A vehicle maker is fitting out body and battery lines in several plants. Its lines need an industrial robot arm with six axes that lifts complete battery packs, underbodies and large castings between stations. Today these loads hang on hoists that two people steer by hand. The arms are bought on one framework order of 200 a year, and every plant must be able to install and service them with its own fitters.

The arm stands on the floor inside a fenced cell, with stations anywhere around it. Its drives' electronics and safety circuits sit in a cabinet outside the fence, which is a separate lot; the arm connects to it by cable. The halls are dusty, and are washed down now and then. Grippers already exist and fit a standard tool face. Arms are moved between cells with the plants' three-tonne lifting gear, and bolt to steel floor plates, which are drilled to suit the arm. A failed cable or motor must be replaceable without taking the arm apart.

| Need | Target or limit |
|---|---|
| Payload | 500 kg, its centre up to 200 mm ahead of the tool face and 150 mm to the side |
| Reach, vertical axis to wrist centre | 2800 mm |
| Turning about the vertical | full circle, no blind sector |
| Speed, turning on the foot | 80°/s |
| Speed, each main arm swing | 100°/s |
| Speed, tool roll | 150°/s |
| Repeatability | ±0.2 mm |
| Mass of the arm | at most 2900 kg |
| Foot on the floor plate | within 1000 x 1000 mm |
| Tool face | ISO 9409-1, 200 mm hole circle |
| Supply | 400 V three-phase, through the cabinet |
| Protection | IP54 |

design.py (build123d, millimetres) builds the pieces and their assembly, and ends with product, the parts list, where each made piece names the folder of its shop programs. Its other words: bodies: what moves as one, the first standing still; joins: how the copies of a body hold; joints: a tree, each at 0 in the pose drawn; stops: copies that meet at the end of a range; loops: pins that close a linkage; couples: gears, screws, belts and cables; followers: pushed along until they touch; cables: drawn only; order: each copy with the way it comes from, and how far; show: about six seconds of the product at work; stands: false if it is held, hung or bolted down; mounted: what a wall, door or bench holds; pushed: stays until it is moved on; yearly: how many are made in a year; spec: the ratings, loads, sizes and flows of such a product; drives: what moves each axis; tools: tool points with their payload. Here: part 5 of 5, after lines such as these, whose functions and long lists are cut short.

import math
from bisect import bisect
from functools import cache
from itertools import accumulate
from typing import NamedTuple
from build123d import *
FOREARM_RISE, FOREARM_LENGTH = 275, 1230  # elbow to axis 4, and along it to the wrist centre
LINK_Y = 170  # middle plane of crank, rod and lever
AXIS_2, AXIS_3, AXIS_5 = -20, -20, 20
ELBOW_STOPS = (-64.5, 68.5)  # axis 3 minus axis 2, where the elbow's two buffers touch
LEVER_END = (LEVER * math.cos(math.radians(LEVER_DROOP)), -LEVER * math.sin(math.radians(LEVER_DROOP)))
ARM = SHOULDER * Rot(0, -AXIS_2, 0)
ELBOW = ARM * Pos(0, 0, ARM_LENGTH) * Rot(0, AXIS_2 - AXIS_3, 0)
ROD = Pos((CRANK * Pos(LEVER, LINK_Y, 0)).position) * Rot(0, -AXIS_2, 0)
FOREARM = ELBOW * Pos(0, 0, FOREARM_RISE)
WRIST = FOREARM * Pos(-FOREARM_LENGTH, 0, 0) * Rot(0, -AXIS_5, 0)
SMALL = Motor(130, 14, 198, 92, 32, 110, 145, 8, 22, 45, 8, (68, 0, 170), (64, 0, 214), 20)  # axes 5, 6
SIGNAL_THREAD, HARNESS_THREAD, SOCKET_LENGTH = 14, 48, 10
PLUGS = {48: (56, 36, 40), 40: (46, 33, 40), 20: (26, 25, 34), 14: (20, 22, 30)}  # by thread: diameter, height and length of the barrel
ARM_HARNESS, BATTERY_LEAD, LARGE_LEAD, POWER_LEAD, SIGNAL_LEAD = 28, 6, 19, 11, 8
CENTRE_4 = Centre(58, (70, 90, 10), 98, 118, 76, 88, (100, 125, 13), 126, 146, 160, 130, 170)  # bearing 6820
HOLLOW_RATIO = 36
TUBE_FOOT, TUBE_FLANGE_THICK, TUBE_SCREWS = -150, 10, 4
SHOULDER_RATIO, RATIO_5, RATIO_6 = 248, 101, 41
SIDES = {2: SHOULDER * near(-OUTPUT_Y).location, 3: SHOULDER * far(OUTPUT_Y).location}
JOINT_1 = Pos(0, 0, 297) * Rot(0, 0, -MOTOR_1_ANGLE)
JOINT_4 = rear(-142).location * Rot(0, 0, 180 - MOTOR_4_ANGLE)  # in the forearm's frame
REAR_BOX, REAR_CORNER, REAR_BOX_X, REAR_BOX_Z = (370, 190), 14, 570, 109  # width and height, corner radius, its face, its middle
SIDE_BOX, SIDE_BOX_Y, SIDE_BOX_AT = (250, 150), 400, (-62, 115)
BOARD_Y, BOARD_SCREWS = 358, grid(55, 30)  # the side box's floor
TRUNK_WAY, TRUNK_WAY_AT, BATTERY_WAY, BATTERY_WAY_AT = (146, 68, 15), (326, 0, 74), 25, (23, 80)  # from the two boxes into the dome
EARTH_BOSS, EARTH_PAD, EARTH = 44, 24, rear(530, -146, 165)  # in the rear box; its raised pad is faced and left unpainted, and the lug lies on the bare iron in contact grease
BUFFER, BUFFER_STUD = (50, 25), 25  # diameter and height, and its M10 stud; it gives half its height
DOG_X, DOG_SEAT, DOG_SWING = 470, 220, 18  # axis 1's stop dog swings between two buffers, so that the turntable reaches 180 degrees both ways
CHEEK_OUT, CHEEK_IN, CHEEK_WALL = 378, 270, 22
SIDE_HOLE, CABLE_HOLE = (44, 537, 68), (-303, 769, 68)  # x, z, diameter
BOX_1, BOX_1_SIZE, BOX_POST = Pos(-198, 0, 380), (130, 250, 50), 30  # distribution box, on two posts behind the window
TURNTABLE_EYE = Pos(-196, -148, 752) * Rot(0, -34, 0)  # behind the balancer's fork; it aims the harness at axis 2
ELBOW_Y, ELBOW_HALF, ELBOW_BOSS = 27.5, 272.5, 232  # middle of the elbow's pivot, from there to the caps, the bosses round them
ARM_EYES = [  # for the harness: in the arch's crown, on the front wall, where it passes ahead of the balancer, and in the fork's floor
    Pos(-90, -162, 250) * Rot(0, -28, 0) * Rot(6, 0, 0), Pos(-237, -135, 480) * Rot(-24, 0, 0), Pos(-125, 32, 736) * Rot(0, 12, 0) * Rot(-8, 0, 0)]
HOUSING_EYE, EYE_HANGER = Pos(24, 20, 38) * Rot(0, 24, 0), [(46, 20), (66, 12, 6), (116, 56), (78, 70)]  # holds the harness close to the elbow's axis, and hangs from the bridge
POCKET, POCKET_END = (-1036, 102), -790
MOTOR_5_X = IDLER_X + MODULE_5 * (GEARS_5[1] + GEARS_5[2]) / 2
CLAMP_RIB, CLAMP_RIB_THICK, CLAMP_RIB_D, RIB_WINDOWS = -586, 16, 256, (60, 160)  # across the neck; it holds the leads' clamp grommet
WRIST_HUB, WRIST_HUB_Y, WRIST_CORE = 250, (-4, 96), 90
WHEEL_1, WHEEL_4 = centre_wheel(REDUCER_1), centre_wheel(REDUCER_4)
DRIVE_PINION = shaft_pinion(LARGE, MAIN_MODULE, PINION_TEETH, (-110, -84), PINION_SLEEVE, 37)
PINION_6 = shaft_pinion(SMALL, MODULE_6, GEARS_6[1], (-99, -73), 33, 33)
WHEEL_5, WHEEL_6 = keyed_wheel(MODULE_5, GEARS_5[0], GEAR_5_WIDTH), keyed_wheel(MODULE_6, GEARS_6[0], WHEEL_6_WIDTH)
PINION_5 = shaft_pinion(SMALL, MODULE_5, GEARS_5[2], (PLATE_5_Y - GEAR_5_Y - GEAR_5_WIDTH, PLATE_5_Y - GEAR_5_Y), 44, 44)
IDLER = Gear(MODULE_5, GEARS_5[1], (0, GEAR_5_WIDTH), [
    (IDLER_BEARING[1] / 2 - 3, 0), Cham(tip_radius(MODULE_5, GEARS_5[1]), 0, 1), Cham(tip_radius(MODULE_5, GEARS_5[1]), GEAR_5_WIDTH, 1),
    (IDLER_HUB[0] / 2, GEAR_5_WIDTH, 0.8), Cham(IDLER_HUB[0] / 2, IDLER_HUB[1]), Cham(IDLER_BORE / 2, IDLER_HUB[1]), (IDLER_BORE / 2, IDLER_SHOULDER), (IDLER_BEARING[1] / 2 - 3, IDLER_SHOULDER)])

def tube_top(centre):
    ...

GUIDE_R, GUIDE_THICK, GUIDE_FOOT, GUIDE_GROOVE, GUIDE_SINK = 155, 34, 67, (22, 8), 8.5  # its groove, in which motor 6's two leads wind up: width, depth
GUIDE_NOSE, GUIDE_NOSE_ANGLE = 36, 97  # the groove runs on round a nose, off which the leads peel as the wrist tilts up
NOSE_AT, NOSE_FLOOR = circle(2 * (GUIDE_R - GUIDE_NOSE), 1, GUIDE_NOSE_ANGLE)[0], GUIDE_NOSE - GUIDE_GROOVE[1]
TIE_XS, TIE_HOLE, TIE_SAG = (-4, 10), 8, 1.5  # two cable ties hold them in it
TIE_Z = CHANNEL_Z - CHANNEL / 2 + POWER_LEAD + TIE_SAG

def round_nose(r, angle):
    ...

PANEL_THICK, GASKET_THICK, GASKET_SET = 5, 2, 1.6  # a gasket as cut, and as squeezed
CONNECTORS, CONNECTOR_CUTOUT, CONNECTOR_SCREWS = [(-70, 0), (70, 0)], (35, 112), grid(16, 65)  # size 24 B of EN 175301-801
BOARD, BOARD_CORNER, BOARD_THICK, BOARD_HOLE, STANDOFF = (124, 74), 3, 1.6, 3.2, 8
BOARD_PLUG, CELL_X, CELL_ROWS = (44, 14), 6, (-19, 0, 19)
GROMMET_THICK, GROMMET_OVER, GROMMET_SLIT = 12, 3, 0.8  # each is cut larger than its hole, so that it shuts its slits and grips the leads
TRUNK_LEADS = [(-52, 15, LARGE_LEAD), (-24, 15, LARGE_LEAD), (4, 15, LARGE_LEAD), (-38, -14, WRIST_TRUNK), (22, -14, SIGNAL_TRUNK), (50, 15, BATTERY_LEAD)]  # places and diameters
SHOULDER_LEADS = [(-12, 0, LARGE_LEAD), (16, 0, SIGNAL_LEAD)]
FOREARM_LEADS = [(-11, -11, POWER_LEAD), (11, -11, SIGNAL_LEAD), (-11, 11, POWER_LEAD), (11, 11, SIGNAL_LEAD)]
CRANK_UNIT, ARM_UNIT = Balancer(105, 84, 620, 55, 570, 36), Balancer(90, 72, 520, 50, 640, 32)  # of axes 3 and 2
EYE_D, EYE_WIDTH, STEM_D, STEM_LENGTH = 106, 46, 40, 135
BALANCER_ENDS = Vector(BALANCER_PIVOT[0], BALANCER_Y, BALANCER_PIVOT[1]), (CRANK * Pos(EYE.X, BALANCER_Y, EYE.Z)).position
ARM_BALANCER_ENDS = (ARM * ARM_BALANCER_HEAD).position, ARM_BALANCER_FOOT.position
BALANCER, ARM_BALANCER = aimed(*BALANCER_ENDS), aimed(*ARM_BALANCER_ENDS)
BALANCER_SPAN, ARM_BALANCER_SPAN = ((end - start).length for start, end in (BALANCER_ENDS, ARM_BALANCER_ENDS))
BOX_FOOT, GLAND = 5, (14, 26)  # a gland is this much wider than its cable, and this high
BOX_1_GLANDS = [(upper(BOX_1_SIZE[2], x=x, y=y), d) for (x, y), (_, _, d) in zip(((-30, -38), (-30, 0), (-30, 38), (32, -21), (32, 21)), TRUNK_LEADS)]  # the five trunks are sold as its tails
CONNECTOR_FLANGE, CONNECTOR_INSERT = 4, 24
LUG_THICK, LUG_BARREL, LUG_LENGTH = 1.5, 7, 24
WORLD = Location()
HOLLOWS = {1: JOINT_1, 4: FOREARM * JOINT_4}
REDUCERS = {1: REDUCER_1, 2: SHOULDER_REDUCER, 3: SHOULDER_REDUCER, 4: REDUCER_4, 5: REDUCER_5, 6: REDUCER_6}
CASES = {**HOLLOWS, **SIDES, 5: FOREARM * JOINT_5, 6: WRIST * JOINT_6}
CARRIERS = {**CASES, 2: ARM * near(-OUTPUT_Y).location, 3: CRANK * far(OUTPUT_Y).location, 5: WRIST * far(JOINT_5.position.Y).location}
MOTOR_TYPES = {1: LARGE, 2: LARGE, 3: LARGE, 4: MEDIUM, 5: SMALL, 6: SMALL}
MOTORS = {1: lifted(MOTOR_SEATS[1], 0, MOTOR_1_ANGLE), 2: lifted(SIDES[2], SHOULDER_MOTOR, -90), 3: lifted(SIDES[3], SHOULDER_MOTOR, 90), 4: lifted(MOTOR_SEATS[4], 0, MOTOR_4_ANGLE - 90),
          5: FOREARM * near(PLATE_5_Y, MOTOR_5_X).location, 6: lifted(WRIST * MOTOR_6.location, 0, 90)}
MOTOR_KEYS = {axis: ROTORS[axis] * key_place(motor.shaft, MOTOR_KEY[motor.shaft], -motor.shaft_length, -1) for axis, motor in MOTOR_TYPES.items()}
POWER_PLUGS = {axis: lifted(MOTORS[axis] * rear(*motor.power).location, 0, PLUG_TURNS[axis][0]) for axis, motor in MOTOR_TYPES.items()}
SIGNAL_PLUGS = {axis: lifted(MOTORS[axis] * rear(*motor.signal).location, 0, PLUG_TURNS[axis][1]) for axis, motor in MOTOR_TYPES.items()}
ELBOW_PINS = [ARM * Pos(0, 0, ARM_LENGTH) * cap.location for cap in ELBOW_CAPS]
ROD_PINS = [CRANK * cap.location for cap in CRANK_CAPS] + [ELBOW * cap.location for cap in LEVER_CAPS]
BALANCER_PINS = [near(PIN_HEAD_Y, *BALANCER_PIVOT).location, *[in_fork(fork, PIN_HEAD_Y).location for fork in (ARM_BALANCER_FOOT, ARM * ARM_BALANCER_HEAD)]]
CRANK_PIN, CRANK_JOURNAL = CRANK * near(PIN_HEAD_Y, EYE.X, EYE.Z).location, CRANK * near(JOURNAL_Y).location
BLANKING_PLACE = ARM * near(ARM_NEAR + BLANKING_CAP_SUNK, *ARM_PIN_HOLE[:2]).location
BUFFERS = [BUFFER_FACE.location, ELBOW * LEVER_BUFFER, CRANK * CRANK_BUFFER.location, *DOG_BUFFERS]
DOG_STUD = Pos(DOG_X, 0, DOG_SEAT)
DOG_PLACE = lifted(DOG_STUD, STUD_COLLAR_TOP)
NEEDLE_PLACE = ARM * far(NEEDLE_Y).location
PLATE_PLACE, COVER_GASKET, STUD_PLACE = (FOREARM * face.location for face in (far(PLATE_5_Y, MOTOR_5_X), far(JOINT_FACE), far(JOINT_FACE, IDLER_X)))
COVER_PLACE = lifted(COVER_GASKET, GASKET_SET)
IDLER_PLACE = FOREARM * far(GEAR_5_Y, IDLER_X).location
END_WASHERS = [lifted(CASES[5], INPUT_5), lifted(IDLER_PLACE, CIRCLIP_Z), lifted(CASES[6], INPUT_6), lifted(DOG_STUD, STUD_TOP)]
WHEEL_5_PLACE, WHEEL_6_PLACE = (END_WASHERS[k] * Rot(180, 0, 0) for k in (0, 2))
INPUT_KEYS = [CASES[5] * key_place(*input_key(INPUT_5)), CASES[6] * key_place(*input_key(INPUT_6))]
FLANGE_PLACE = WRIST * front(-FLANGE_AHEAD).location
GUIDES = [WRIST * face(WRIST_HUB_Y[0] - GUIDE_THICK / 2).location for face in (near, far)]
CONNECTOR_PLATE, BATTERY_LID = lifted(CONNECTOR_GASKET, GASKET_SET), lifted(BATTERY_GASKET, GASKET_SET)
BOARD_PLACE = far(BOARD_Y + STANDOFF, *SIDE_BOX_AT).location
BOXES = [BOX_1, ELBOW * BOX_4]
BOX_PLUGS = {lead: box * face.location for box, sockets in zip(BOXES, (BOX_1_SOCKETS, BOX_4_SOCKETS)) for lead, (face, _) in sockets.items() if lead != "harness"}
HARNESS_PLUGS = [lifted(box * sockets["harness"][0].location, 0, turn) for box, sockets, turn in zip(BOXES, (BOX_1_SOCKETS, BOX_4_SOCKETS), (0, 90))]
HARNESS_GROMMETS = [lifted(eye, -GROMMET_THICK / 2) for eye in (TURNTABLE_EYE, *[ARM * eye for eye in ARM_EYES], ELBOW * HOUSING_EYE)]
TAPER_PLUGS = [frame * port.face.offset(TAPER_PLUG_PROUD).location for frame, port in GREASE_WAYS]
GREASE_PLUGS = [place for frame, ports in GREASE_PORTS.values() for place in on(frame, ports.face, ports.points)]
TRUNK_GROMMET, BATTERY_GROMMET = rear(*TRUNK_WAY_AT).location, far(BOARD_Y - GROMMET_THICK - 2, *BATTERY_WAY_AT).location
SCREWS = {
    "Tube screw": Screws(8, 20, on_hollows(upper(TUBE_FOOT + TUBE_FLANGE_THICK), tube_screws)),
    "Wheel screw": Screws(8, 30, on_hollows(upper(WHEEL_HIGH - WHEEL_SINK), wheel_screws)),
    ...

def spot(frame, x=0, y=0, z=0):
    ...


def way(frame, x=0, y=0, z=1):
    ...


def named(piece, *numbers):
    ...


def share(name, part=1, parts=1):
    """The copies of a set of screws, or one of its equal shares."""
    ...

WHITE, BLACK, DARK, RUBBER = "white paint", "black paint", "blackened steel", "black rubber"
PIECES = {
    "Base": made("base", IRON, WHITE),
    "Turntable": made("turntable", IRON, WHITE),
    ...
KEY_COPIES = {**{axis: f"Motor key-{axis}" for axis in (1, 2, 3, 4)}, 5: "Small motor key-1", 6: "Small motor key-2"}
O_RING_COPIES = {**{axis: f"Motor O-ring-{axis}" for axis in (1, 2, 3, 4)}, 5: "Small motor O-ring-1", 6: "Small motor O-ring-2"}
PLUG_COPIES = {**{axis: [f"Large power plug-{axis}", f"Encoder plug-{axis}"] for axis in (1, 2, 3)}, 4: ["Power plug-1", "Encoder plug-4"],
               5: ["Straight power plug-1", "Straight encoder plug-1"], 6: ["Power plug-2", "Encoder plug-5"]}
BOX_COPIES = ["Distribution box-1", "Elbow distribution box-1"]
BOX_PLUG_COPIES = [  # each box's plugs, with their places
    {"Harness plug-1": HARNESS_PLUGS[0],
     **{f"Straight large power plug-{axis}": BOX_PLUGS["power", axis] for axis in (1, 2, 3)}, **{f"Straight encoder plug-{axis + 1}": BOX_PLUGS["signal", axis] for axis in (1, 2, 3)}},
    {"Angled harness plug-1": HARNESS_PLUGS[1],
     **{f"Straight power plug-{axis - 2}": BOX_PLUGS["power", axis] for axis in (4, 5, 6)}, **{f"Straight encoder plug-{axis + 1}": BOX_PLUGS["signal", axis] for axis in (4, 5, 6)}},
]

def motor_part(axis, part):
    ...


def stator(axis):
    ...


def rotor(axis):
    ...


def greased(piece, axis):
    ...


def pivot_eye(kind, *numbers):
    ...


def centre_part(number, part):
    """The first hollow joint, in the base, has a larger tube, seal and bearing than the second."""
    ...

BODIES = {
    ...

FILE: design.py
    "flange": ["Tool flange-1", "Flange cap-1", "Flange reducer carrier-1", "Carrier dowel-6", *share("Flange screw")],
    "wheel 1": ["Base reducer centre gear-1", "Turntable wheel-1", "Base centre bearing inner-1", *share("Wheel screw", 1, 2)],
    "wheel 4": ["Forearm reducer centre gear-1", "Forearm wheel-1", "Centre bearing inner-1", *share("Wheel screw", 2, 2)],
    "wheel 5": ["Tilt reducer input shaft-1", "Tilt wheel-1", "Input key-1", "End washer-1", "End screw-1"],
    "idler": ["Idler-1", "Idler bearing outer-1", "Idler circlip-1"],
    "wheel 6": ["Flange reducer input shaft-1", "Flange wheel-1", "Input key-2", "End washer-3", "End screw-3"],
    "rotor 1": [*rotor(1), "Drive pinion-1", "Pinion screw-1"],
    "rotor 2": [*rotor(2), "Shoulder reducer input gear-1"],
    "rotor 3": [*rotor(3), "Shoulder reducer input gear-2"],
    "rotor 4": [*rotor(4), "Drive pinion-2", "Pinion screw-2"],
    "rotor 5": [*rotor(5), "Tilt pinion-1", "Tilt pinion screw-1"],
    "rotor 6": [*rotor(6), "Flange pinion-1", "Flange pinion screw-1"],
}

PRESSED = [
    ("Flange cap-1", "Tool flange-1"), ("Idler stud-1", "Forearm-1"), ("Idler bearing outer-1", "Idler-1"), ("Needle bearing outer-1", "Lower arm-1"), ("Needle bearing inner-1", "Crank journal-1"),
    ("Foot seal-1", "Lower arm-1"), ("Trunk clamp grommet-1", "Base-1"), ("Battery grommet-1", "Base-1"), ("Shoulder grommet-1", "Turntable-1"), ("Shoulder grommet-2", "Turntable-1"),
    ("Forearm clamp grommet-1", "Forearm-1"), ("Blanking cap-1", "Lower arm-1"), ("Idler stud-2", "Base-1"), ("Crank pin-1", "Crank-1"),
    *zip(named("Harness clamp grommet", 1, 2, 3, 4, 5), ("Turntable-1", *["Lower arm-1"] * 3, "Elbow housing-1")),
    ("Base centre bearing inner-1", "Base reducer centre gear-1"), ("Base tube seal-1", "Turntable-1"),
    ("Centre bearing inner-1", "Forearm reducer centre gear-1"), ("Tube seal-1", "Elbow housing-1"),
    *[(copy, "Elbow housing-1") for copy in pivot_eye("Elbow", 1, 2)], *[(copy, "Rod-1") for copy in pivot_eye("Rod", 1, 2, 3, 4)],
    *zip(named("Carrier dowel", *REDUCERS), ("Base reducer carrier-1", *named("Shoulder reducer carrier", 1, 2), "Forearm reducer carrier-1", "Tilt reducer carrier-1", "Flange reducer carrier-1")),
]

ACROSS, UP = [0, -1, 0], [0, 0, 1]
ALONG_4, ALONG_6 = way(FOREARM, -1, 0, 0), way(WRIST, -1, 0, 0)
LEVER_PIN = spot(ELBOW, LEVER_END[0], LINK_Y, LEVER_END[1])


def hinge(name, parent, child, frame, axis, limits=None, pose=0, **more):
    return {"name": name, "type": "hinge", "on": parent, "moves": child, "at": spot(frame), "axis": axis, **({"range": [limit - pose for limit in limits]} if limits else {}), **more}


def spindle(name, parent, frame, axis):
    return hinge(name, parent, name, frame, axis)


def ram(name, body, unit, frame, span):
    """A balancer's ram."""
    return {"name": name, "type": "slide", "on": f"{body} cylinder", "moves": f"{body} ram", "at": spot(frame, z=unit.length), "axis": way(frame),
            "range": [STEM_LENGTH + 20 + unit.ram_length - span, unit.length - 60 + unit.ram_length - span]}


# The ranges of the axes are the controller's, which also keeps axis 3 minus axis 2 between -64 and 68; its safety board watches them, and brakes an axis that would overrun.
# Just beyond them lie five buffers: two for axis 1's stop dog, the forward one of axis 2, and two for the elbow, which keep the parallelogram off its dead centres and its castings apart.
# Each takes 300 J and 49 kN before iron meets iron: the loaded arm at jogging speed, and its unbalanced weight, which presses the elbow's forward one in by 3. None takes full speed.
# With 500 kg, gravity asks up to 15.2 kN m of axis 2 and 11.5 of axis 3. The balancers are charged fully out, with axis 2 at 25 and axis 3 at -30, to 215 and 120 bar. Their push rises by 35 and 40%
# over the stroke, and by 52 and 60% in a fast one. That leaves the drives 6.9 and 6.2 kN m at the most, loaded or empty; under 175 and 80 bar they are charged again.
JOINTS = [
    hinge("axis 1", "base", "turntable", JOINT_1, UP, (-180, 180)),
    hinge("dog", "base", "stop dog", DOG_PLACE, UP, (-DOG_SWING, DOG_SWING)),
    hinge("axis 2", "turntable", "lower arm", SIDES[2], ACROSS, (-60, 105), AXIS_2),
    hinge("axis 3", "turntable", "crank", SIDES[3], ACROSS, (-30, 140), AXIS_3),  # the forearm's pitch, counted from the horizontal
    hinge("elbow", "lower arm", "elbow housing", ELBOW * Pos(0, ELBOW_Y, 0), ACROSS, ELBOW_STOPS, AXIS_3 - AXIS_2),
    hinge("rod", "crank", "rod", ROD, ACROSS),
    hinge("balancer", "turntable", "balancer cylinder", BALANCER, ACROSS),
    ram("ram", "balancer", CRANK_UNIT, BALANCER, BALANCER_SPAN),
    hinge("arm balancer", "lower arm", "arm balancer cylinder", ARM_BALANCER, ACROSS),
    ram("arm ram", "arm balancer", ARM_UNIT, ARM_BALANCER, ARM_BALANCER_SPAN),
    hinge("axis 4", "elbow housing", "forearm", CASES[4], ALONG_4, (-200, 200)),
    hinge("axis 5", "forearm", "wrist", CASES[5], ACROSS, (-115, 115), AXIS_5),
    hinge("axis 6", "wrist", "flange", CASES[6], ALONG_6, (-360, 360)),
    spindle("wheel 1", "turntable", CASES[1], UP), spindle("rotor 1", "turntable", MOTORS[1], UP),
    spindle("rotor 2", "turntable", MOTORS[2], ACROSS), spindle("rotor 3", "turntable", MOTORS[3], ACROSS),
    spindle("wheel 4", "elbow housing", CASES[4], ALONG_4), spindle("rotor 4", "elbow housing", MOTORS[4], ALONG_4),
    spindle("wheel 5", "forearm", WHEEL_5_PLACE, ACROSS), spindle("idler", "forearm", IDLER_PLACE, ACROSS), spindle("rotor 5", "forearm", MOTORS[5], ACROSS),
    spindle("wheel 6", "wrist", WHEEL_6_PLACE, ALONG_6), spindle("rotor 6", "wrist", MOTORS[6], ALONG_6),
]


def reduced(follower, drive, ratio, *between):
    return {"follows": follower, "drive": drive, "ratio": ratio, "between": list(between), "unit": True}


def meshed(follower, drive, own, other, *between):
    return {"follows": follower, "drive": drive, "ratio": -other.teeth / own.teeth, "between": list(between)}


COUPLES = [
    reduced("wheel 1", "axis 1", -HOLLOW_RATIO, "Base reducer centre gear-1", "Base reducer carrier-1"),
    meshed("rotor 1", "wheel 1", DRIVE_PINION, WHEEL_1, "Drive pinion-1", "Turntable wheel-1"),
    reduced("rotor 2", "axis 2", SHOULDER_RATIO, "Shoulder reducer input gear-1", "Shoulder reducer carrier-1"),
    reduced("rotor 3", "axis 3", SHOULDER_RATIO, "Shoulder reducer input gear-2", "Shoulder reducer carrier-2"),
    reduced("wheel 4", "axis 4", HOLLOW_RATIO, "Forearm reducer centre gear-1", "Forearm reducer case-1"),
    meshed("rotor 4", "wheel 4", DRIVE_PINION, WHEEL_4, "Drive pinion-2", "Forearm wheel-1"),
    reduced("wheel 5", "axis 5", RATIO_5, "Tilt reducer input shaft-1", "Tilt reducer carrier-1"),
    meshed("idler", "wheel 5", IDLER, WHEEL_5, "Idler-1", "Tilt wheel-1"),
    meshed("rotor 5", "idler", PINION_5, IDLER, "Tilt pinion-1", "Idler-1"),
    reduced("wheel 6", "axis 6", RATIO_6, "Flange reducer input shaft-1", "Flange reducer carrier-1"),
    meshed("rotor 6", "wheel 6", PINION_6, WHEEL_6, "Flange pinion-1", "Flange wheel-1"),
]
# N m rated and peak, degrees a second. Motor times ratio, less a fifth, gives: axis 1, 212 to 1, 8100 and 24400; axes 2 and 3, 248 to 1, 9500 and 28500; axis 4, 156 to 1, 3500 and 8900;
# axis 5, 260 to 1, 2900 and 8900; axis 6, 123 to 1, 1380 and 4200. The drives hold each axis to what its reducer bears; axes 2 and 3 start and stop with 20000, and use their peak
# in an emergency stop only. Their top speed needs a weakened field, so the controller slows them under a high torque. The wrist holds 500 kg with its centre 250 off the tool face.
RATINGS = {1: (4900, 12250, 80), 2: (8000, 28500, 100), 3: (8000, 28500, 100), 4: (2900, 7250, 110), 5: (2900, 7250, 80), 6: (1225, 3060, 150)}


def put(what, frame, travel, sign=1):
    """A step that brings copies in along a frame's z."""
    return {"put": [what] if isinstance(what, str) else what, "from": way(frame, z=sign), "travel": travel}


def led(what, frame, *moves):
    """A step that brings a copy in by straight moves, given in a frame from its place outward."""
    return {"put": [what], "path": [[round(v * math.hypot(*move), 2) for v in way(frame, *move)] for move in moves]}


def drive_in(name, part=1, parts=1, travel=0):
    size, length, places = SCREWS[name]
    return put(share(name, part, parts), places[(part - 1) * len(places) // parts], travel or length + 2 * size)


def unit(name, first, *steps):
    return {"group": name, "steps": [{"put": [first] if isinstance(first, str) else first}, *steps]}


def motor_unit(axis, *steps):
    return unit(f"motor {axis}", [*stator(axis), motor_part(axis, "rotor")], put(O_RING_COPIES[axis], MOTORS[axis], 70, -1), put(KEY_COPIES[axis], MOTOR_KEYS[axis], 12), *steps)


def port_steps(axis):
    place = GREASE_PLUGS[2 * axis - 1]
    return [put(greased("Sealing ring", axis), place, 20), put(greased("Grease plug", axis), place, 25)]

def plugged(axis):
    return [put(plug, places[axis], 14) for plug, places in zip(PLUG_COPIES[axis], (POWER_PLUGS, SIGNAL_PLUGS))]


def dowel_step(axis):
    """On the bench, with the press's anvil behind the carrier."""
    return put(f"Carrier dowel-{axis}", CARRIERS[axis], 30, 1 if axis in HOLLOWS else -1)


def hollow_steps(axis, number, place, wheel, case_set):
    """Tube, reducer, wheel and bearing of a hollow joint, onto the casting under them."""
    joint = CASES[axis]
    return [
        put(centre_part(number, "cable tube"), joint, 120), drive_in("Tube screw", number, 2, 100),
        unit(f"reducer {axis}", [f"{place} reducer {part}-1" for part in ("case", "carrier", "centre gear")], dowel_step(axis), put(f"{place} O-ring-1", joint, 40, -1),
             put(f"{place} carrier O-ring-1", joint, 70)),
        put(f"@reducer {axis}", joint, 220), drive_in(case_set), put(wheel, joint, 80), drive_in("Wheel screw", number, 2),
        put([centre_part(number, f"centre bearing {ring}") for ring in ("outer", "inner")], joint, 50),
    ]


def hollow_drive_steps(axis, number, carrier_set, box_step, plug_step):
    """Carrier screws, motor and box of a hollow joint. One of the box's plugs has a way in of its own; the others go straight on."""
    joint, plugs = CASES[axis], {plug: place for plug, place in BOX_PLUG_COPIES[number - 1].items() if plug not in plug_step["put"]}
    return [
        drive_in(carrier_set), *port_steps(axis),
        motor_unit(axis, put(f"Drive pinion-{number}", MOTORS[axis], 70, -1), drive_in("Pinion screw", number, 2)),
        put(f"@motor {axis}", joint, 130), drive_in("Motor screw", number, 2, 320), *plugged(axis),
        box_step, drive_in("Box screw", number, 2, 60), plug_step, *[put(plug, place, 14) for plug, place in plugs.items()],
    ]


def shoulder_steps(axis):
    side, number = SIDES[axis], axis - 1
    return [
        put(f"Shoulder grommet-{number}", side, 30),
        unit(f"reducer {axis}", [f"Shoulder reducer {part}-{number}" for part in ("case", "carrier", "input gear")], dowel_step(axis),
             put(f"Shoulder O-ring-{number}", side, 80, -1), put(f"Shoulder O-ring-{number + 2}", side, 70)),
        put(f"@reducer {axis}", side, 180), drive_in("Shoulder carrier screw", number, 2, 200), put(f"Motor mount-{number}", side, 80), drive_in("Shoulder case screw", number, 2), *port_steps(axis),
        put(f"Shoulder dome-{number}", side, 60), motor_unit(axis), put(f"@motor {axis}", side, 80), drive_in("Shoulder motor screw", number, 2, 320), *plugged(axis),
    ]


def bearing_steps(kind, number, pin):
    return [put([f"{kind} bearing cup-{number}", f"{kind} bearing cone-{number}"], pin, 50), put(f"{kind} seal-{number}", pin, 20)]


def pin_steps(kind, number, pins):
    pin, place = f"{kind} pin-{number}", pins[number - 1]
    return [unit(pin.lower(), pin, put(f"{kind} shim-{number}", place, 40, -1)), put(f"@{pin.lower()}", place, 170), drive_in(f"{kind} cap screw", number, len(pins))]


def washer_steps(number):
    return [put(f"End washer-{number}", END_WASHERS[number - 1], 20), drive_in("End screw", number, len(END_WASHERS))]


def balancer_pin_steps(number):
    return [put(f"Balancer pin-{number}", BALANCER_PINS[number - 1], 180), drive_in("Balancer screw", number, len(BALANCER_PINS), 200)]


def inlet_step(number):
    return put(f"Grease inlet plug-{number}", TAPER_PLUGS[number - 1], 25)


def buffer_step(number):
    return put(f"Buffer-{number}", BUFFERS[number - 1], BUFFER_STUD + 5)


WRIST_STEPS = [
    *port_steps(6), inlet_step(7),
    unit("reducer 6", [f"Flange reducer {part}-1" for part in ("case", "carrier", "input shaft")], dowel_step(6), put("Flange O-ring-1", CASES[6], 100),
         put("Input key-2", INPUT_KEYS[1], 6), put("Flange wheel-1", CASES[6], 50), *washer_steps(3)),
    put("@reducer 6", FLANGE_PLACE, 120), drive_in("Wrist case screw"), inlet_step(8), put("Tool flange-1", FLANGE_PLACE, 40), drive_in("Flange screw", travel=70),
    put("Flange cap-1", FLANGE_PLACE, 20), motor_unit(6, put("Flange pinion-1", MOTORS[6], 60, -1), drive_in("Flange pinion screw")), put("@motor 6", MOTORS[6], 240),
    drive_in("Wrist motor screw", 2, 2, 240), *plugged(6), put(named("Cable guide", 1, 2), GUIDES[0], 20), drive_in("Guide screw"),
    {"put": named("Cable tie", 1, 2), "in_place": "tied"},
]
FOREARM_STEPS = [
    put("Forearm clamp grommet-1", CASES[4], 240, -1), inlet_step(3), *hollow_steps(4, 2, "Forearm", "Forearm wheel-1", "Forearm case screw"),
    unit("reducer 5", [f"Tilt reducer {part}-1" for part in ("case", "carrier", "input shaft")], dowel_step(5), put("Tilt O-ring-1", CASES[5], 70, -1), put("Input key-1", INPUT_KEYS[0], 6)),
    put("@reducer 5", CASES[5], 140), drive_in("Cheek case screw"), unit("wrist", "Wrist body-1", *WRIST_STEPS), put("@wrist", CASES[5], 260, -1), drive_in("Wrist screw"),
    motor_unit(5, put("Motor plate-1", PLATE_PLACE, 70), drive_in("Wrist motor screw", 1, 2, 240), put("Tilt pinion-1", PLATE_PLACE, 70), drive_in("Tilt pinion screw")),
    put("@motor 5", PLATE_PLACE, 280), drive_in("Motor plate screw", travel=70), *plugged(5), put("Idler stud-1", STUD_PLACE, 40),
    unit("idler", "Idler-1", put(["Idler bearing outer-1", "Idler bearing inner-1"], IDLER_PLACE, 40), put("Idler circlip-1", IDLER_PLACE, 20)), put("@idler", IDLER_PLACE, 40), *washer_steps(2),
    put("Tilt wheel-1", CASES[5], 50), *washer_steps(1), put("Cover gasket-1", COVER_PLACE, 50), put("Gear cover-1", COVER_PLACE, 60), drive_in("Cover screw", travel=80), *port_steps(5),
]
# The faces that shut a gear room without an O-ring or gasket get flange sealant, the screws through them thread sealant, and the rooms are filled with grease at the end
ORDER = [
    {"put": ["Base-1"]}, put("Trunk clamp grommet-1", TRUNK_GROMMET, 270), put("Battery grommet-1", BATTERY_GROMMET, 70),
    put("Earth lug-1", EARTH.location, 50), put("Earth lock washer-1", EARTH.location, 50), drive_in("Earth screw", travel=60),
    inlet_step(1), buffer_step(4), buffer_step(5), put("Idler stud-2", DOG_STUD, 40), put("Stop dog-1", DOG_STUD, 40), *washer_steps(4),
    *hollow_steps(1, 1, "Base", "Turntable wheel-1", "Base case screw"),
    unit("turntable", "Turntable-1", put("Base tube seal-1", JOINT_1, 130, -1)), put("@turntable", JOINT_1, 150),
    *hollow_drive_steps(1, 1, "Turntable screw", led(BOX_COPIES[0], BOXES[0], (0, 0, 20), (45, 50, 0), (0, 0, 450)), led("Straight encoder plug-3", BOXES[0], (0, -14, 0), (180, -20, 450))),
    buffer_step(1),
    put(["Arm balancer cylinder-1", "Arm balancer ram-1"], ARM_BALANCER, 160, -1), *balancer_pin_steps(2),  # both balancers are charged through their valves when the arm stands complete, and bled before a pin is drawn
    unit("arms", "Lower arm-1", put("Needle bearing outer-1", NEEDLE_PLACE, 70), put("Foot seal-1", NEEDLE_PLACE, 30), inlet_step(4), inlet_step(5), inlet_step(6),
         unit("crank", "Crank-1", put("Crank journal-1", CRANK_JOURNAL, 120), drive_in("Journal screw"), put("Needle bearing inner-1", NEEDLE_PLACE, 100, -1), inlet_step(2), buffer_step(3),
              unit("rod", "Rod-1", *[step for number, pin in enumerate(ROD_PINS, 1) for step in bearing_steps("Rod", number, pin)]),
              {"put": ["@rod"], "from": [1, 0, 0], "travel": 250}, *pin_steps("Rod", 1, ROD_PINS), *pin_steps("Rod", 2, ROD_PINS),
              put(["Balancer cylinder-1", "Balancer ram-1"], BALANCER * Rot(0, 90, 0), 160, -1), put("Crank pin-1", CRANK_PIN, 180), drive_in("Crank pin screw", travel=200)),
         put("@crank", NEEDLE_PLACE, 140)),
    put("@arms", ARM_BALANCER, 1300, -1), *shoulder_steps(2), *shoulder_steps(3), *balancer_pin_steps(1), *balancer_pin_steps(3), put("Blanking cap-1", BLANKING_PLACE, 60),
    unit("elbow", "Elbow housing-1", put("Tube seal-1", CASES[4], 160, -1), buffer_step(2), *[step for number, pin in enumerate(ELBOW_PINS, 1) for step in bearing_steps("Elbow", number, pin)]),
    put("@elbow", ARM, 350), *pin_steps("Elbow", 1, ELBOW_PINS), *pin_steps("Elbow", 2, ELBOW_PINS),
    *pin_steps("Rod", 3, ROD_PINS), *pin_steps("Rod", 4, ROD_PINS),
    unit("forearm", "Forearm-1", *FOREARM_STEPS), put("@forearm", CASES[4], 180, -1),
    *hollow_drive_steps(4, 2, "Elbow housing screw", put(BOX_COPIES[1], BOXES[1], 60), led("Angled harness plug-1", BOXES[1], (-14, 0, 0), (0, 0, 400))),
    *[put(f"Harness clamp grommet-{number}", place, 20) for number, place in enumerate(HARNESS_GROMMETS, 1)],  # the harness is fed down through its eyes, and each slit grommet goes round it
    put(named("Stand-off", 1, 2, 3, 4), BOARD_PLACE, 60), put("Battery board-1", BOARD_PLACE, 60), drive_in("Board screw", travel=60),
    put("Battery gasket-1", BATTERY_LID, 20), put("Battery lid-1", BATTERY_LID, 20), drive_in("Battery lid screw"),
    unit("connectors", "Connector plate-1", put(named("Base connector", 1, 2), CONNECTOR_PLATE, 40), drive_in("Connector screw", travel=50)),
    put("Connector gasket-1", CONNECTOR_PLATE, 20), put("@connectors", CONNECTOR_PLATE, 40), drive_in("Connector plate screw"),
]

FRAMES = {"base": WORLD, "turntable": WORLD, "lower arm": ARM, "elbow housing": ELBOW, "forearm": FOREARM, "wrist": WRIST}
MOTOR_BODIES = {1: "turntable", 2: "turntable", 3: "turntable", 4: "elbow housing", 5: "forearm", 6: "wrist"}
INSERT_X = REAR_BOX_X + GASKET_SET + PANEL_THICK - CONNECTOR_INSERT
TRUNK_BEND = (140, 95)  # under the cable tube: the height of its centre, and its radius to the tube's axis
AHEAD, BACK, RISING, FALLING = (-1, 0, 0), (1, 0, 0), (0, 0, 1), (0, 0, -1)


def run(body, *stations):
    """Points of a cable with their headings, in a body's own frame."""
    return [[body, spot(FRAMES[body], *at), way(FRAMES[body], *heading)] for at, heading in stations]


def straight_end(body, plug, thread, sign):
    """Where a cable leaves a straight plug or, with a negative sign, enters it."""
    across, high, _ = PLUGS[thread]
    return [[body, spot(plug, z=high + across / 2 - 2), way(plug, z=sign)]]


def lead(axis, power, d, *runs):
    """A cable from one of a motor's plugs to its plug at a distribution box."""
    plug, size = (POWER_PLUGS[axis], MOTOR_TYPES[axis].power_thread) if power else (SIGNAL_PLUGS[axis], SIGNAL_THREAD)
    start = (straight_end if axis == 5 else angled_end)(MOTOR_BODIES[axis], plug, size, 1)
    return cable(d, start, *runs, straight_end(MOTOR_BODIES[min(axis, 4)], BOX_PLUGS["power" if power else "signal", axis], size, -1))


def cable(d, *runs, finish=RUBBER):
    return {"d": d, "finish": finish, "through": [station for stations in runs for station in stations]}


def through_trunk_grommet(number, heading):
    y, z, _ = TRUNK_LEADS[number]
    return (TRUNK_WAY_AT[0] + GROMMET_THICK / 2, y, TRUNK_WAY_AT[2] + z), heading


def trunk(number, connector, z, x, y):
    """From a height on a base connector, through a place in the cable tube, to the turntable's box. Its free metre, from the clamp grommet to its gland, takes axis 1's twist.
    It is drawn down through the tube before its crimped contacts are clipped into the connector."""
    gland, d = (BOX_1 * BOX_1_GLANDS[number][0].offset(GLAND[1]).location).position, TRUNK_LEADS[number][2]
    floor, bend = TRUNK_BEND[0] - TRUNK_BEND[1] + x, TRUNK_BEND[1] - x
    under = [((TRUNK_BEND[1], y, floor), AHEAD), ((x, y, floor + bend), RISING), ((x, y, 250), RISING)]
    return cable(d, run("base", ((INSERT_X, CONNECTORS[connector][0], z), AHEAD), through_trunk_grommet(number, AHEAD), *under),
                 run("turntable", ((x, y, gland.Z), RISING), (((x + gland.X) / 2, (y + gland.Y) / 2, gland.Z + (x - gland.X) / 2), AHEAD), (tuple(gland), FALLING)))


def shoulder_lead(axis, power, *inside):
    side, (x, z, _), (shift, _, d) = -1 if axis == 2 else 1, CABLE_HOLE, SHOULDER_LEADS[not power]
    start = [] if power else [((-285, 668 * side, 905), (0, -side, -0.3))]
    return lead(axis, power, d, run("turntable", *start, *[((x + shift, y * side, z), (0, -side, 0)) for y in (CHEEK_OUT - 10, CHEEK_IN + 20)], *inside))


def coil(x0, x1, start, end, swell, turns, steps):
    """Stations of a coil about the forearm's axis, from (y, z) at x0 to (y, z) at x1, swelling by so much in its middle. It starts and ends along the axis."""
    first, last = (math.atan2(y, z) for y, z in (start, end))

    def point(s):
        eased = s ** 3 * (10 - 15 * s + 6 * s * s)
        r = math.hypot(*start) + (math.hypot(*end) - math.hypot(*start)) * s ** 3 * (4 - 3 * s) + swell * math.sin(math.pi * s) ** 2
        angle = first + (last - first + 2 * math.pi * turns) * eased
        return Vector(x0 + (x1 - x0) * s, r * math.sin(angle), r * math.cos(angle))

    return [(tuple(point(k / steps)), tuple(point(k / steps + 0.001) - point(k / steps - 0.001))) for k in range(steps + 1)]


def through_axis_4(number):
    """From the clamp in the forearm's neck to the cable tube's end. With the two loose turns in the bell, 1.2 m of each lead take up axis 4's twist."""
    y, z, _ = FOREARM_LEADS[number]
    return (run("forearm", *coil(CLAMP_RIB + CLAMP_RIB_THICK, JOINT_4.position.X + TUBE_FOOT - 24, (y, z), (y, z), 70, 2, 12))
            + run("elbow housing", ((JOINT_4.position.X + tube_top(CENTRE_4) + 40, y, FOREARM_RISE + z), BACK)))


def wrist_lead(number, y, *turn):
    """One of motor 6's leads. It is tied in the upper guide's channel, and runs forward round its nose and back along its groove. As the wrist tilts down it winds up on both guides;
    as it tilts up it peels off the groove and the nose, and at -115 still wraps 30 degrees of that. So it bends one way only, and never at a tie or under three diameters.
    It runs back over motor 5 into a pre-formed coil in the neck, which has 600 to spare as drawn: it gives 250 as the wrist tilts right down, and takes up as much as it tilts right up."""
    *clamp, d = FOREARM_LEADS[number]
    r, lane = GUIDE_R - GUIDE_GROOVE[1] + d / 2, (y, POCKET[1] - 20)
    leaves = math.atan2(lane[1], MOTOR_5_X - SMALL.frame / 2 + FOREARM_LENGTH) + math.acos(r / math.hypot(lane[1], MOTOR_5_X - SMALL.frame / 2 + FOREARM_LENGTH))
    tied = ((TIE_XS[1], y, TIE_Z - TIE_SAG - d / 2), AHEAD)
    nose = [((at.X, y, at.Y), (math.sin(math.radians(a)), 0, -math.cos(math.radians(a)))) for a in (270, 180, GUIDE_NOSE_ANGLE) for at in [round_nose(NOSE_FLOOR + d / 2, a)]]
    return lead(6, d == POWER_LEAD, d, run("wrist", *turn, tied, *nose),
                run("forearm", ((r * math.cos(leaves) - FOREARM_LENGTH, y, r * math.sin(leaves)), (math.sin(leaves), 0, -math.cos(leaves))), ((MOTOR_5_X - SMALL.frame / 2, *lane), (1, 0, -0.1)),
                    *coil(MOTOR_5_X + 45 - y + WRIST_LANES[0], CLAMP_RIB, lane, clamp, 8, 2, 12)), through_axis_4(number))


def through(eye):
    """Where the harness passes an eye."""
    return tuple(eye.position), tuple(Plane(eye).z_dir)


def angled_end(body, plug, thread, sign):
    """Where a cable leaves an angled plug or, with a negative sign, enters it."""
    _, high, length = PLUGS[thread]
    return [[body, spot(plug, length, 0, high), way(plug, sign, 0, 0)]]


WRIST_LANES = [WRIST_HUB_Y[0] - GUIDE_THICK / 2 + shift for shift in (-5, 6)]  # motor 6's power and encoder leads, side by side in the groove

# Electrics. The cabinet holds the six drives, the 24 V supply, the safety board and the two-channel stop circuit, which takes the drives' torque off and lets the brakes close.
#   Rail 400 V three-phase, from each drive: motors 1 to 3 take 26 A (75 A at peak) on 4 x 10 mm2, through plugs and a box for 75 A and a base connector for 100 A.
#   Motor 4 takes 14 A (29 A at its drive's limit) and motors 5 and 6 take 8 A (20 A) on 4 x 2.5 mm2, through plugs and a box for 30 A.
#   The fourth core earths each frame; a 10 mm2 wire from base connector 1 earths the base on a bare spot face, under a screw of its own. Each drive has its fuses and overload trip in the cabinet.
#   Rail 24 V 8 A, from the cabinet's six brake outputs: 1.3 A to each brake, on a pair in its motor's power lead. Each brake holds its motor's rated torque and half as much again.
#   Rail 5 V 1.5 A, from the drives: each absolute encoder with its data pair, and each thermistor, on its motor's encoder lead.
#   Rail 3.6 V 2 mA, from the battery board, with a fuse and a diode to each cell: keeps the encoders' turn counts; its lead joins the signal trunk at base connector 2.
#   Base connector 1 - a trunk for each of motors 1, 2, 3 and the wrist trunk for motors 4, 5, 6; base connector 2 - the signal trunk.
#   They end at box 1 - leads to motors 1, 2, 3, and the arm harness to box 2 - leads to motors 4, 5, 6.
#   The harness and every motor lead have a keyed plug at both ends, and each is changed alone.
CABLES = [
    trunk(0, 0, 136, 13, -22), trunk(1, 0, 113, 13, 0), trunk(2, 0, 90, 13, 22), trunk(3, 0, 66, -13, -13), trunk(4, 1, REAR_BOX_Z, -13, 13),
    cable(5, run("base", (tuple(EARTH.from_local_coords((0, -LUG_LENGTH, LUG_BARREL / 2))), FALLING), ((512, -124, 112), (-0.5, 1, 0)), ((508, -84, 146), (0.3, 0.6, 1)), ((INSERT_X, CONNECTORS[0][0], 158), BACK)), finish="green plastic"),
    cable(BATTERY_LEAD, run("base", ((SIDE_BOX_AT[0] + BOARD_PLUG[0], BOARD_Y + STANDOFF + BOARD_THICK + 5, SIDE_BOX_AT[1] - BOARD_PLUG[1]), (1, 0.25, -0.1)),
                            *[((BATTERY_WAY_AT[0], y, BATTERY_WAY_AT[1]), (0, -1, 0)) for y in (350, 250)], ((210, 75, 85), (1, -0.5, 0)), through_trunk_grommet(5, BACK), ((INSERT_X, CONNECTORS[1][0], 140), BACK))),
    lead(1, True, LARGE_LEAD, run("turntable", ((112, -252, 606), (-1, -0.1, -0.4)), ((-10, -246, 540), (-0.5, 0.3, -0.9)), ((-23, -140, 440), (0, 1, -0.75)))),
    lead(1, False, SIGNAL_LEAD, run("turntable", ((90, -225, 702), (-1, -0.2, 0)), ((-55, -190, 600), (-0.25, 0.5, -1)), ((-55, -84, 450), (0, 1, -1)))),
    shoulder_lead(2, True, ((-228, -190, 705), (0.5, 0.6, -1))), shoulder_lead(2, False, ((-205, -235, 700), (0.3, 0, -1)), ((-230, -195, 460), (0, 0.1, -1))),
    shoulder_lead(3, True, ((-228, 190, 705), (0.5, -0.6, -1))), shoulder_lead(3, False, ((-195, 210, 700), (0.4, -0.5, -1))),
    # The harness is clamped in five eyes. It bends in two free spans only, each of which passes close to its axis, and so needs little slack:
    # 600 over axis 2, between eyes that are 576 apart at the most, and 527 over the elbow, between eyes that are 514 apart at the most.
    cable(ARM_HARNESS, straight_end("turntable", HARNESS_PLUGS[0], HARNESS_THREAD, 1), run("turntable", through(TURNTABLE_EYE), ((-334, -146, 905), (-1, 0, 1.1))),
          run("lower arm", ((-62, -148, 110), (-0.1, -0.05, 1)), *map(through, ARM_EYES), ((-100, 28, 985), (0.25, 0, 1))),
          run("elbow housing", through(HOUSING_EYE)), angled_end("elbow housing", HARNESS_PLUGS[1], HARNESS_THREAD, -1)),
    lead(4, True, POWER_LEAD, run("elbow housing", ((165, -5, 370), (0.5, 0.3, -1)), ((228, -5, 175), FALLING))),
    lead(4, False, SIGNAL_LEAD, run("elbow housing", ((200, 15, 330), (0.2, 0.3, -1)), ((215, 28, 165), FALLING))),
    lead(5, True, POWER_LEAD, run("forearm", ((-720, -14, -11), (1, 0.1, 0))), through_axis_4(0)),
    lead(5, False, SIGNAL_LEAD, run("forearm", ((-770, -55, -25), (1, 1, -0.3)), ((-690, 8, -22), (1, 0.2, 0.1))), through_axis_4(1)),
    wrist_lead(2, WRIST_LANES[0], ((54, -160, 92), AHEAD), ((22, -108, 88), (0.5, 0.87, 0)), ((40, -79, 85), (0.5, 0.87, 0))),
    wrist_lead(3, WRIST_LANES[1], ((154, -126, 86), BACK), ((176, -86, 86), (-0.5, 0.87, 0)), ((104, -42, 86), (-1, 0.75, 0)), ((56, WRIST_LANES[1], 86), AHEAD)),
]

product = {
    "name": "Six-axis heavy payload arm, 500 kg at 2800 mm",
    "yearly": 200,
    "pieces": PIECES,
    "bodies": BODIES,
    "joins": [*[[piece, seat, "press"] for piece, seat in PRESSED], *[[tie, "Cable guide-1", "tie"] for tie in named("Cable tie", 1, 2)], ["Idler circlip-1", "Idler-1", "snap"]],
    "joints": JOINTS,
    "stops": [*[{"joint": "dog", "at": angle, "between": ["Stop dog-1", buffer]} for angle, buffer in zip((-DOG_SWING, DOG_SWING), named("Buffer", 4, 5))],
              *[{"joint": "elbow", "at": angle - AXIS_3 + AXIS_2, "between": pair} for angle, pair in zip(ELBOW_STOPS, (["Buffer-2", "Lower arm-1"], ["Buffer-3", "Lower arm-1"]))]],
    "followers": [{"joint": "dog", "between": ["Stop dog-1", "Turntable-1"], "pushed": True}],
    "loops": [{"between": ["rod", "elbow housing"], "at": LEVER_PIN, "axis": ACROSS}, {"between": ["balancer ram", "crank"], "at": list(BALANCER_ENDS[1]), "axis": ACROSS},
              {"between": ["arm balancer ram", "turntable"], "at": list(ARM_BALANCER_ENDS[1]), "axis": ACROSS}],
    "couples": COUPLES,
    "drives": [{"joint": f"axis {axis}", "by": [motor_part(axis, "stator"), motor_part(axis, "rotor")], "rated": rated, "peak": peak, "speed": speed, "brake": True}
               for axis, (rated, peak, speed) in RATINGS.items()],
    "tools": [{"on": "Tool flange-1", "at": spot(FLANGE_PLACE), "payload_kg": 500}],
    "cables": CABLES,
    "order": ORDER,
    "show": [
        {"move": {"axis 1": -50, "axis 2": 55, "axis 3": 40, "axis 5": 50}, "seconds": 1.4},
        {"move": {"axis 2": 70, "axis 3": 55, "axis 5": 35, "axis 6": 90}, "seconds": 0.7},
        {"move": {"axis 2": 25, "axis 3": 15, "axis 5": 75}, "seconds": 0.8},
        {"move": {"axis 1": 135, "axis 4": 90, "axis 5": 20, "axis 6": -270}, "seconds": 2.5},
        {"move": {"axis 2": 50, "axis 3": 30, "axis 4": 180, "axis 5": -50}, "seconds": 1.0},
        {"move": {"axis 1": 0, "axis 2": 0, "axis 3": 0, "axis 4": 0, "axis 5": 0, "axis 6": 0}, "seconds": 1.9},
    ],
    "stands": False,
    "mounted": ["Base-1"],  # by eight M24 anchors and four pins, inside a fenced cell that is the user's: the links pinch, and have no guards
    "spec": {"grams": 2559000, "volts": 400, "ip": 54, "mates": [["Tool flange-1", "PCD 200"]]},
}
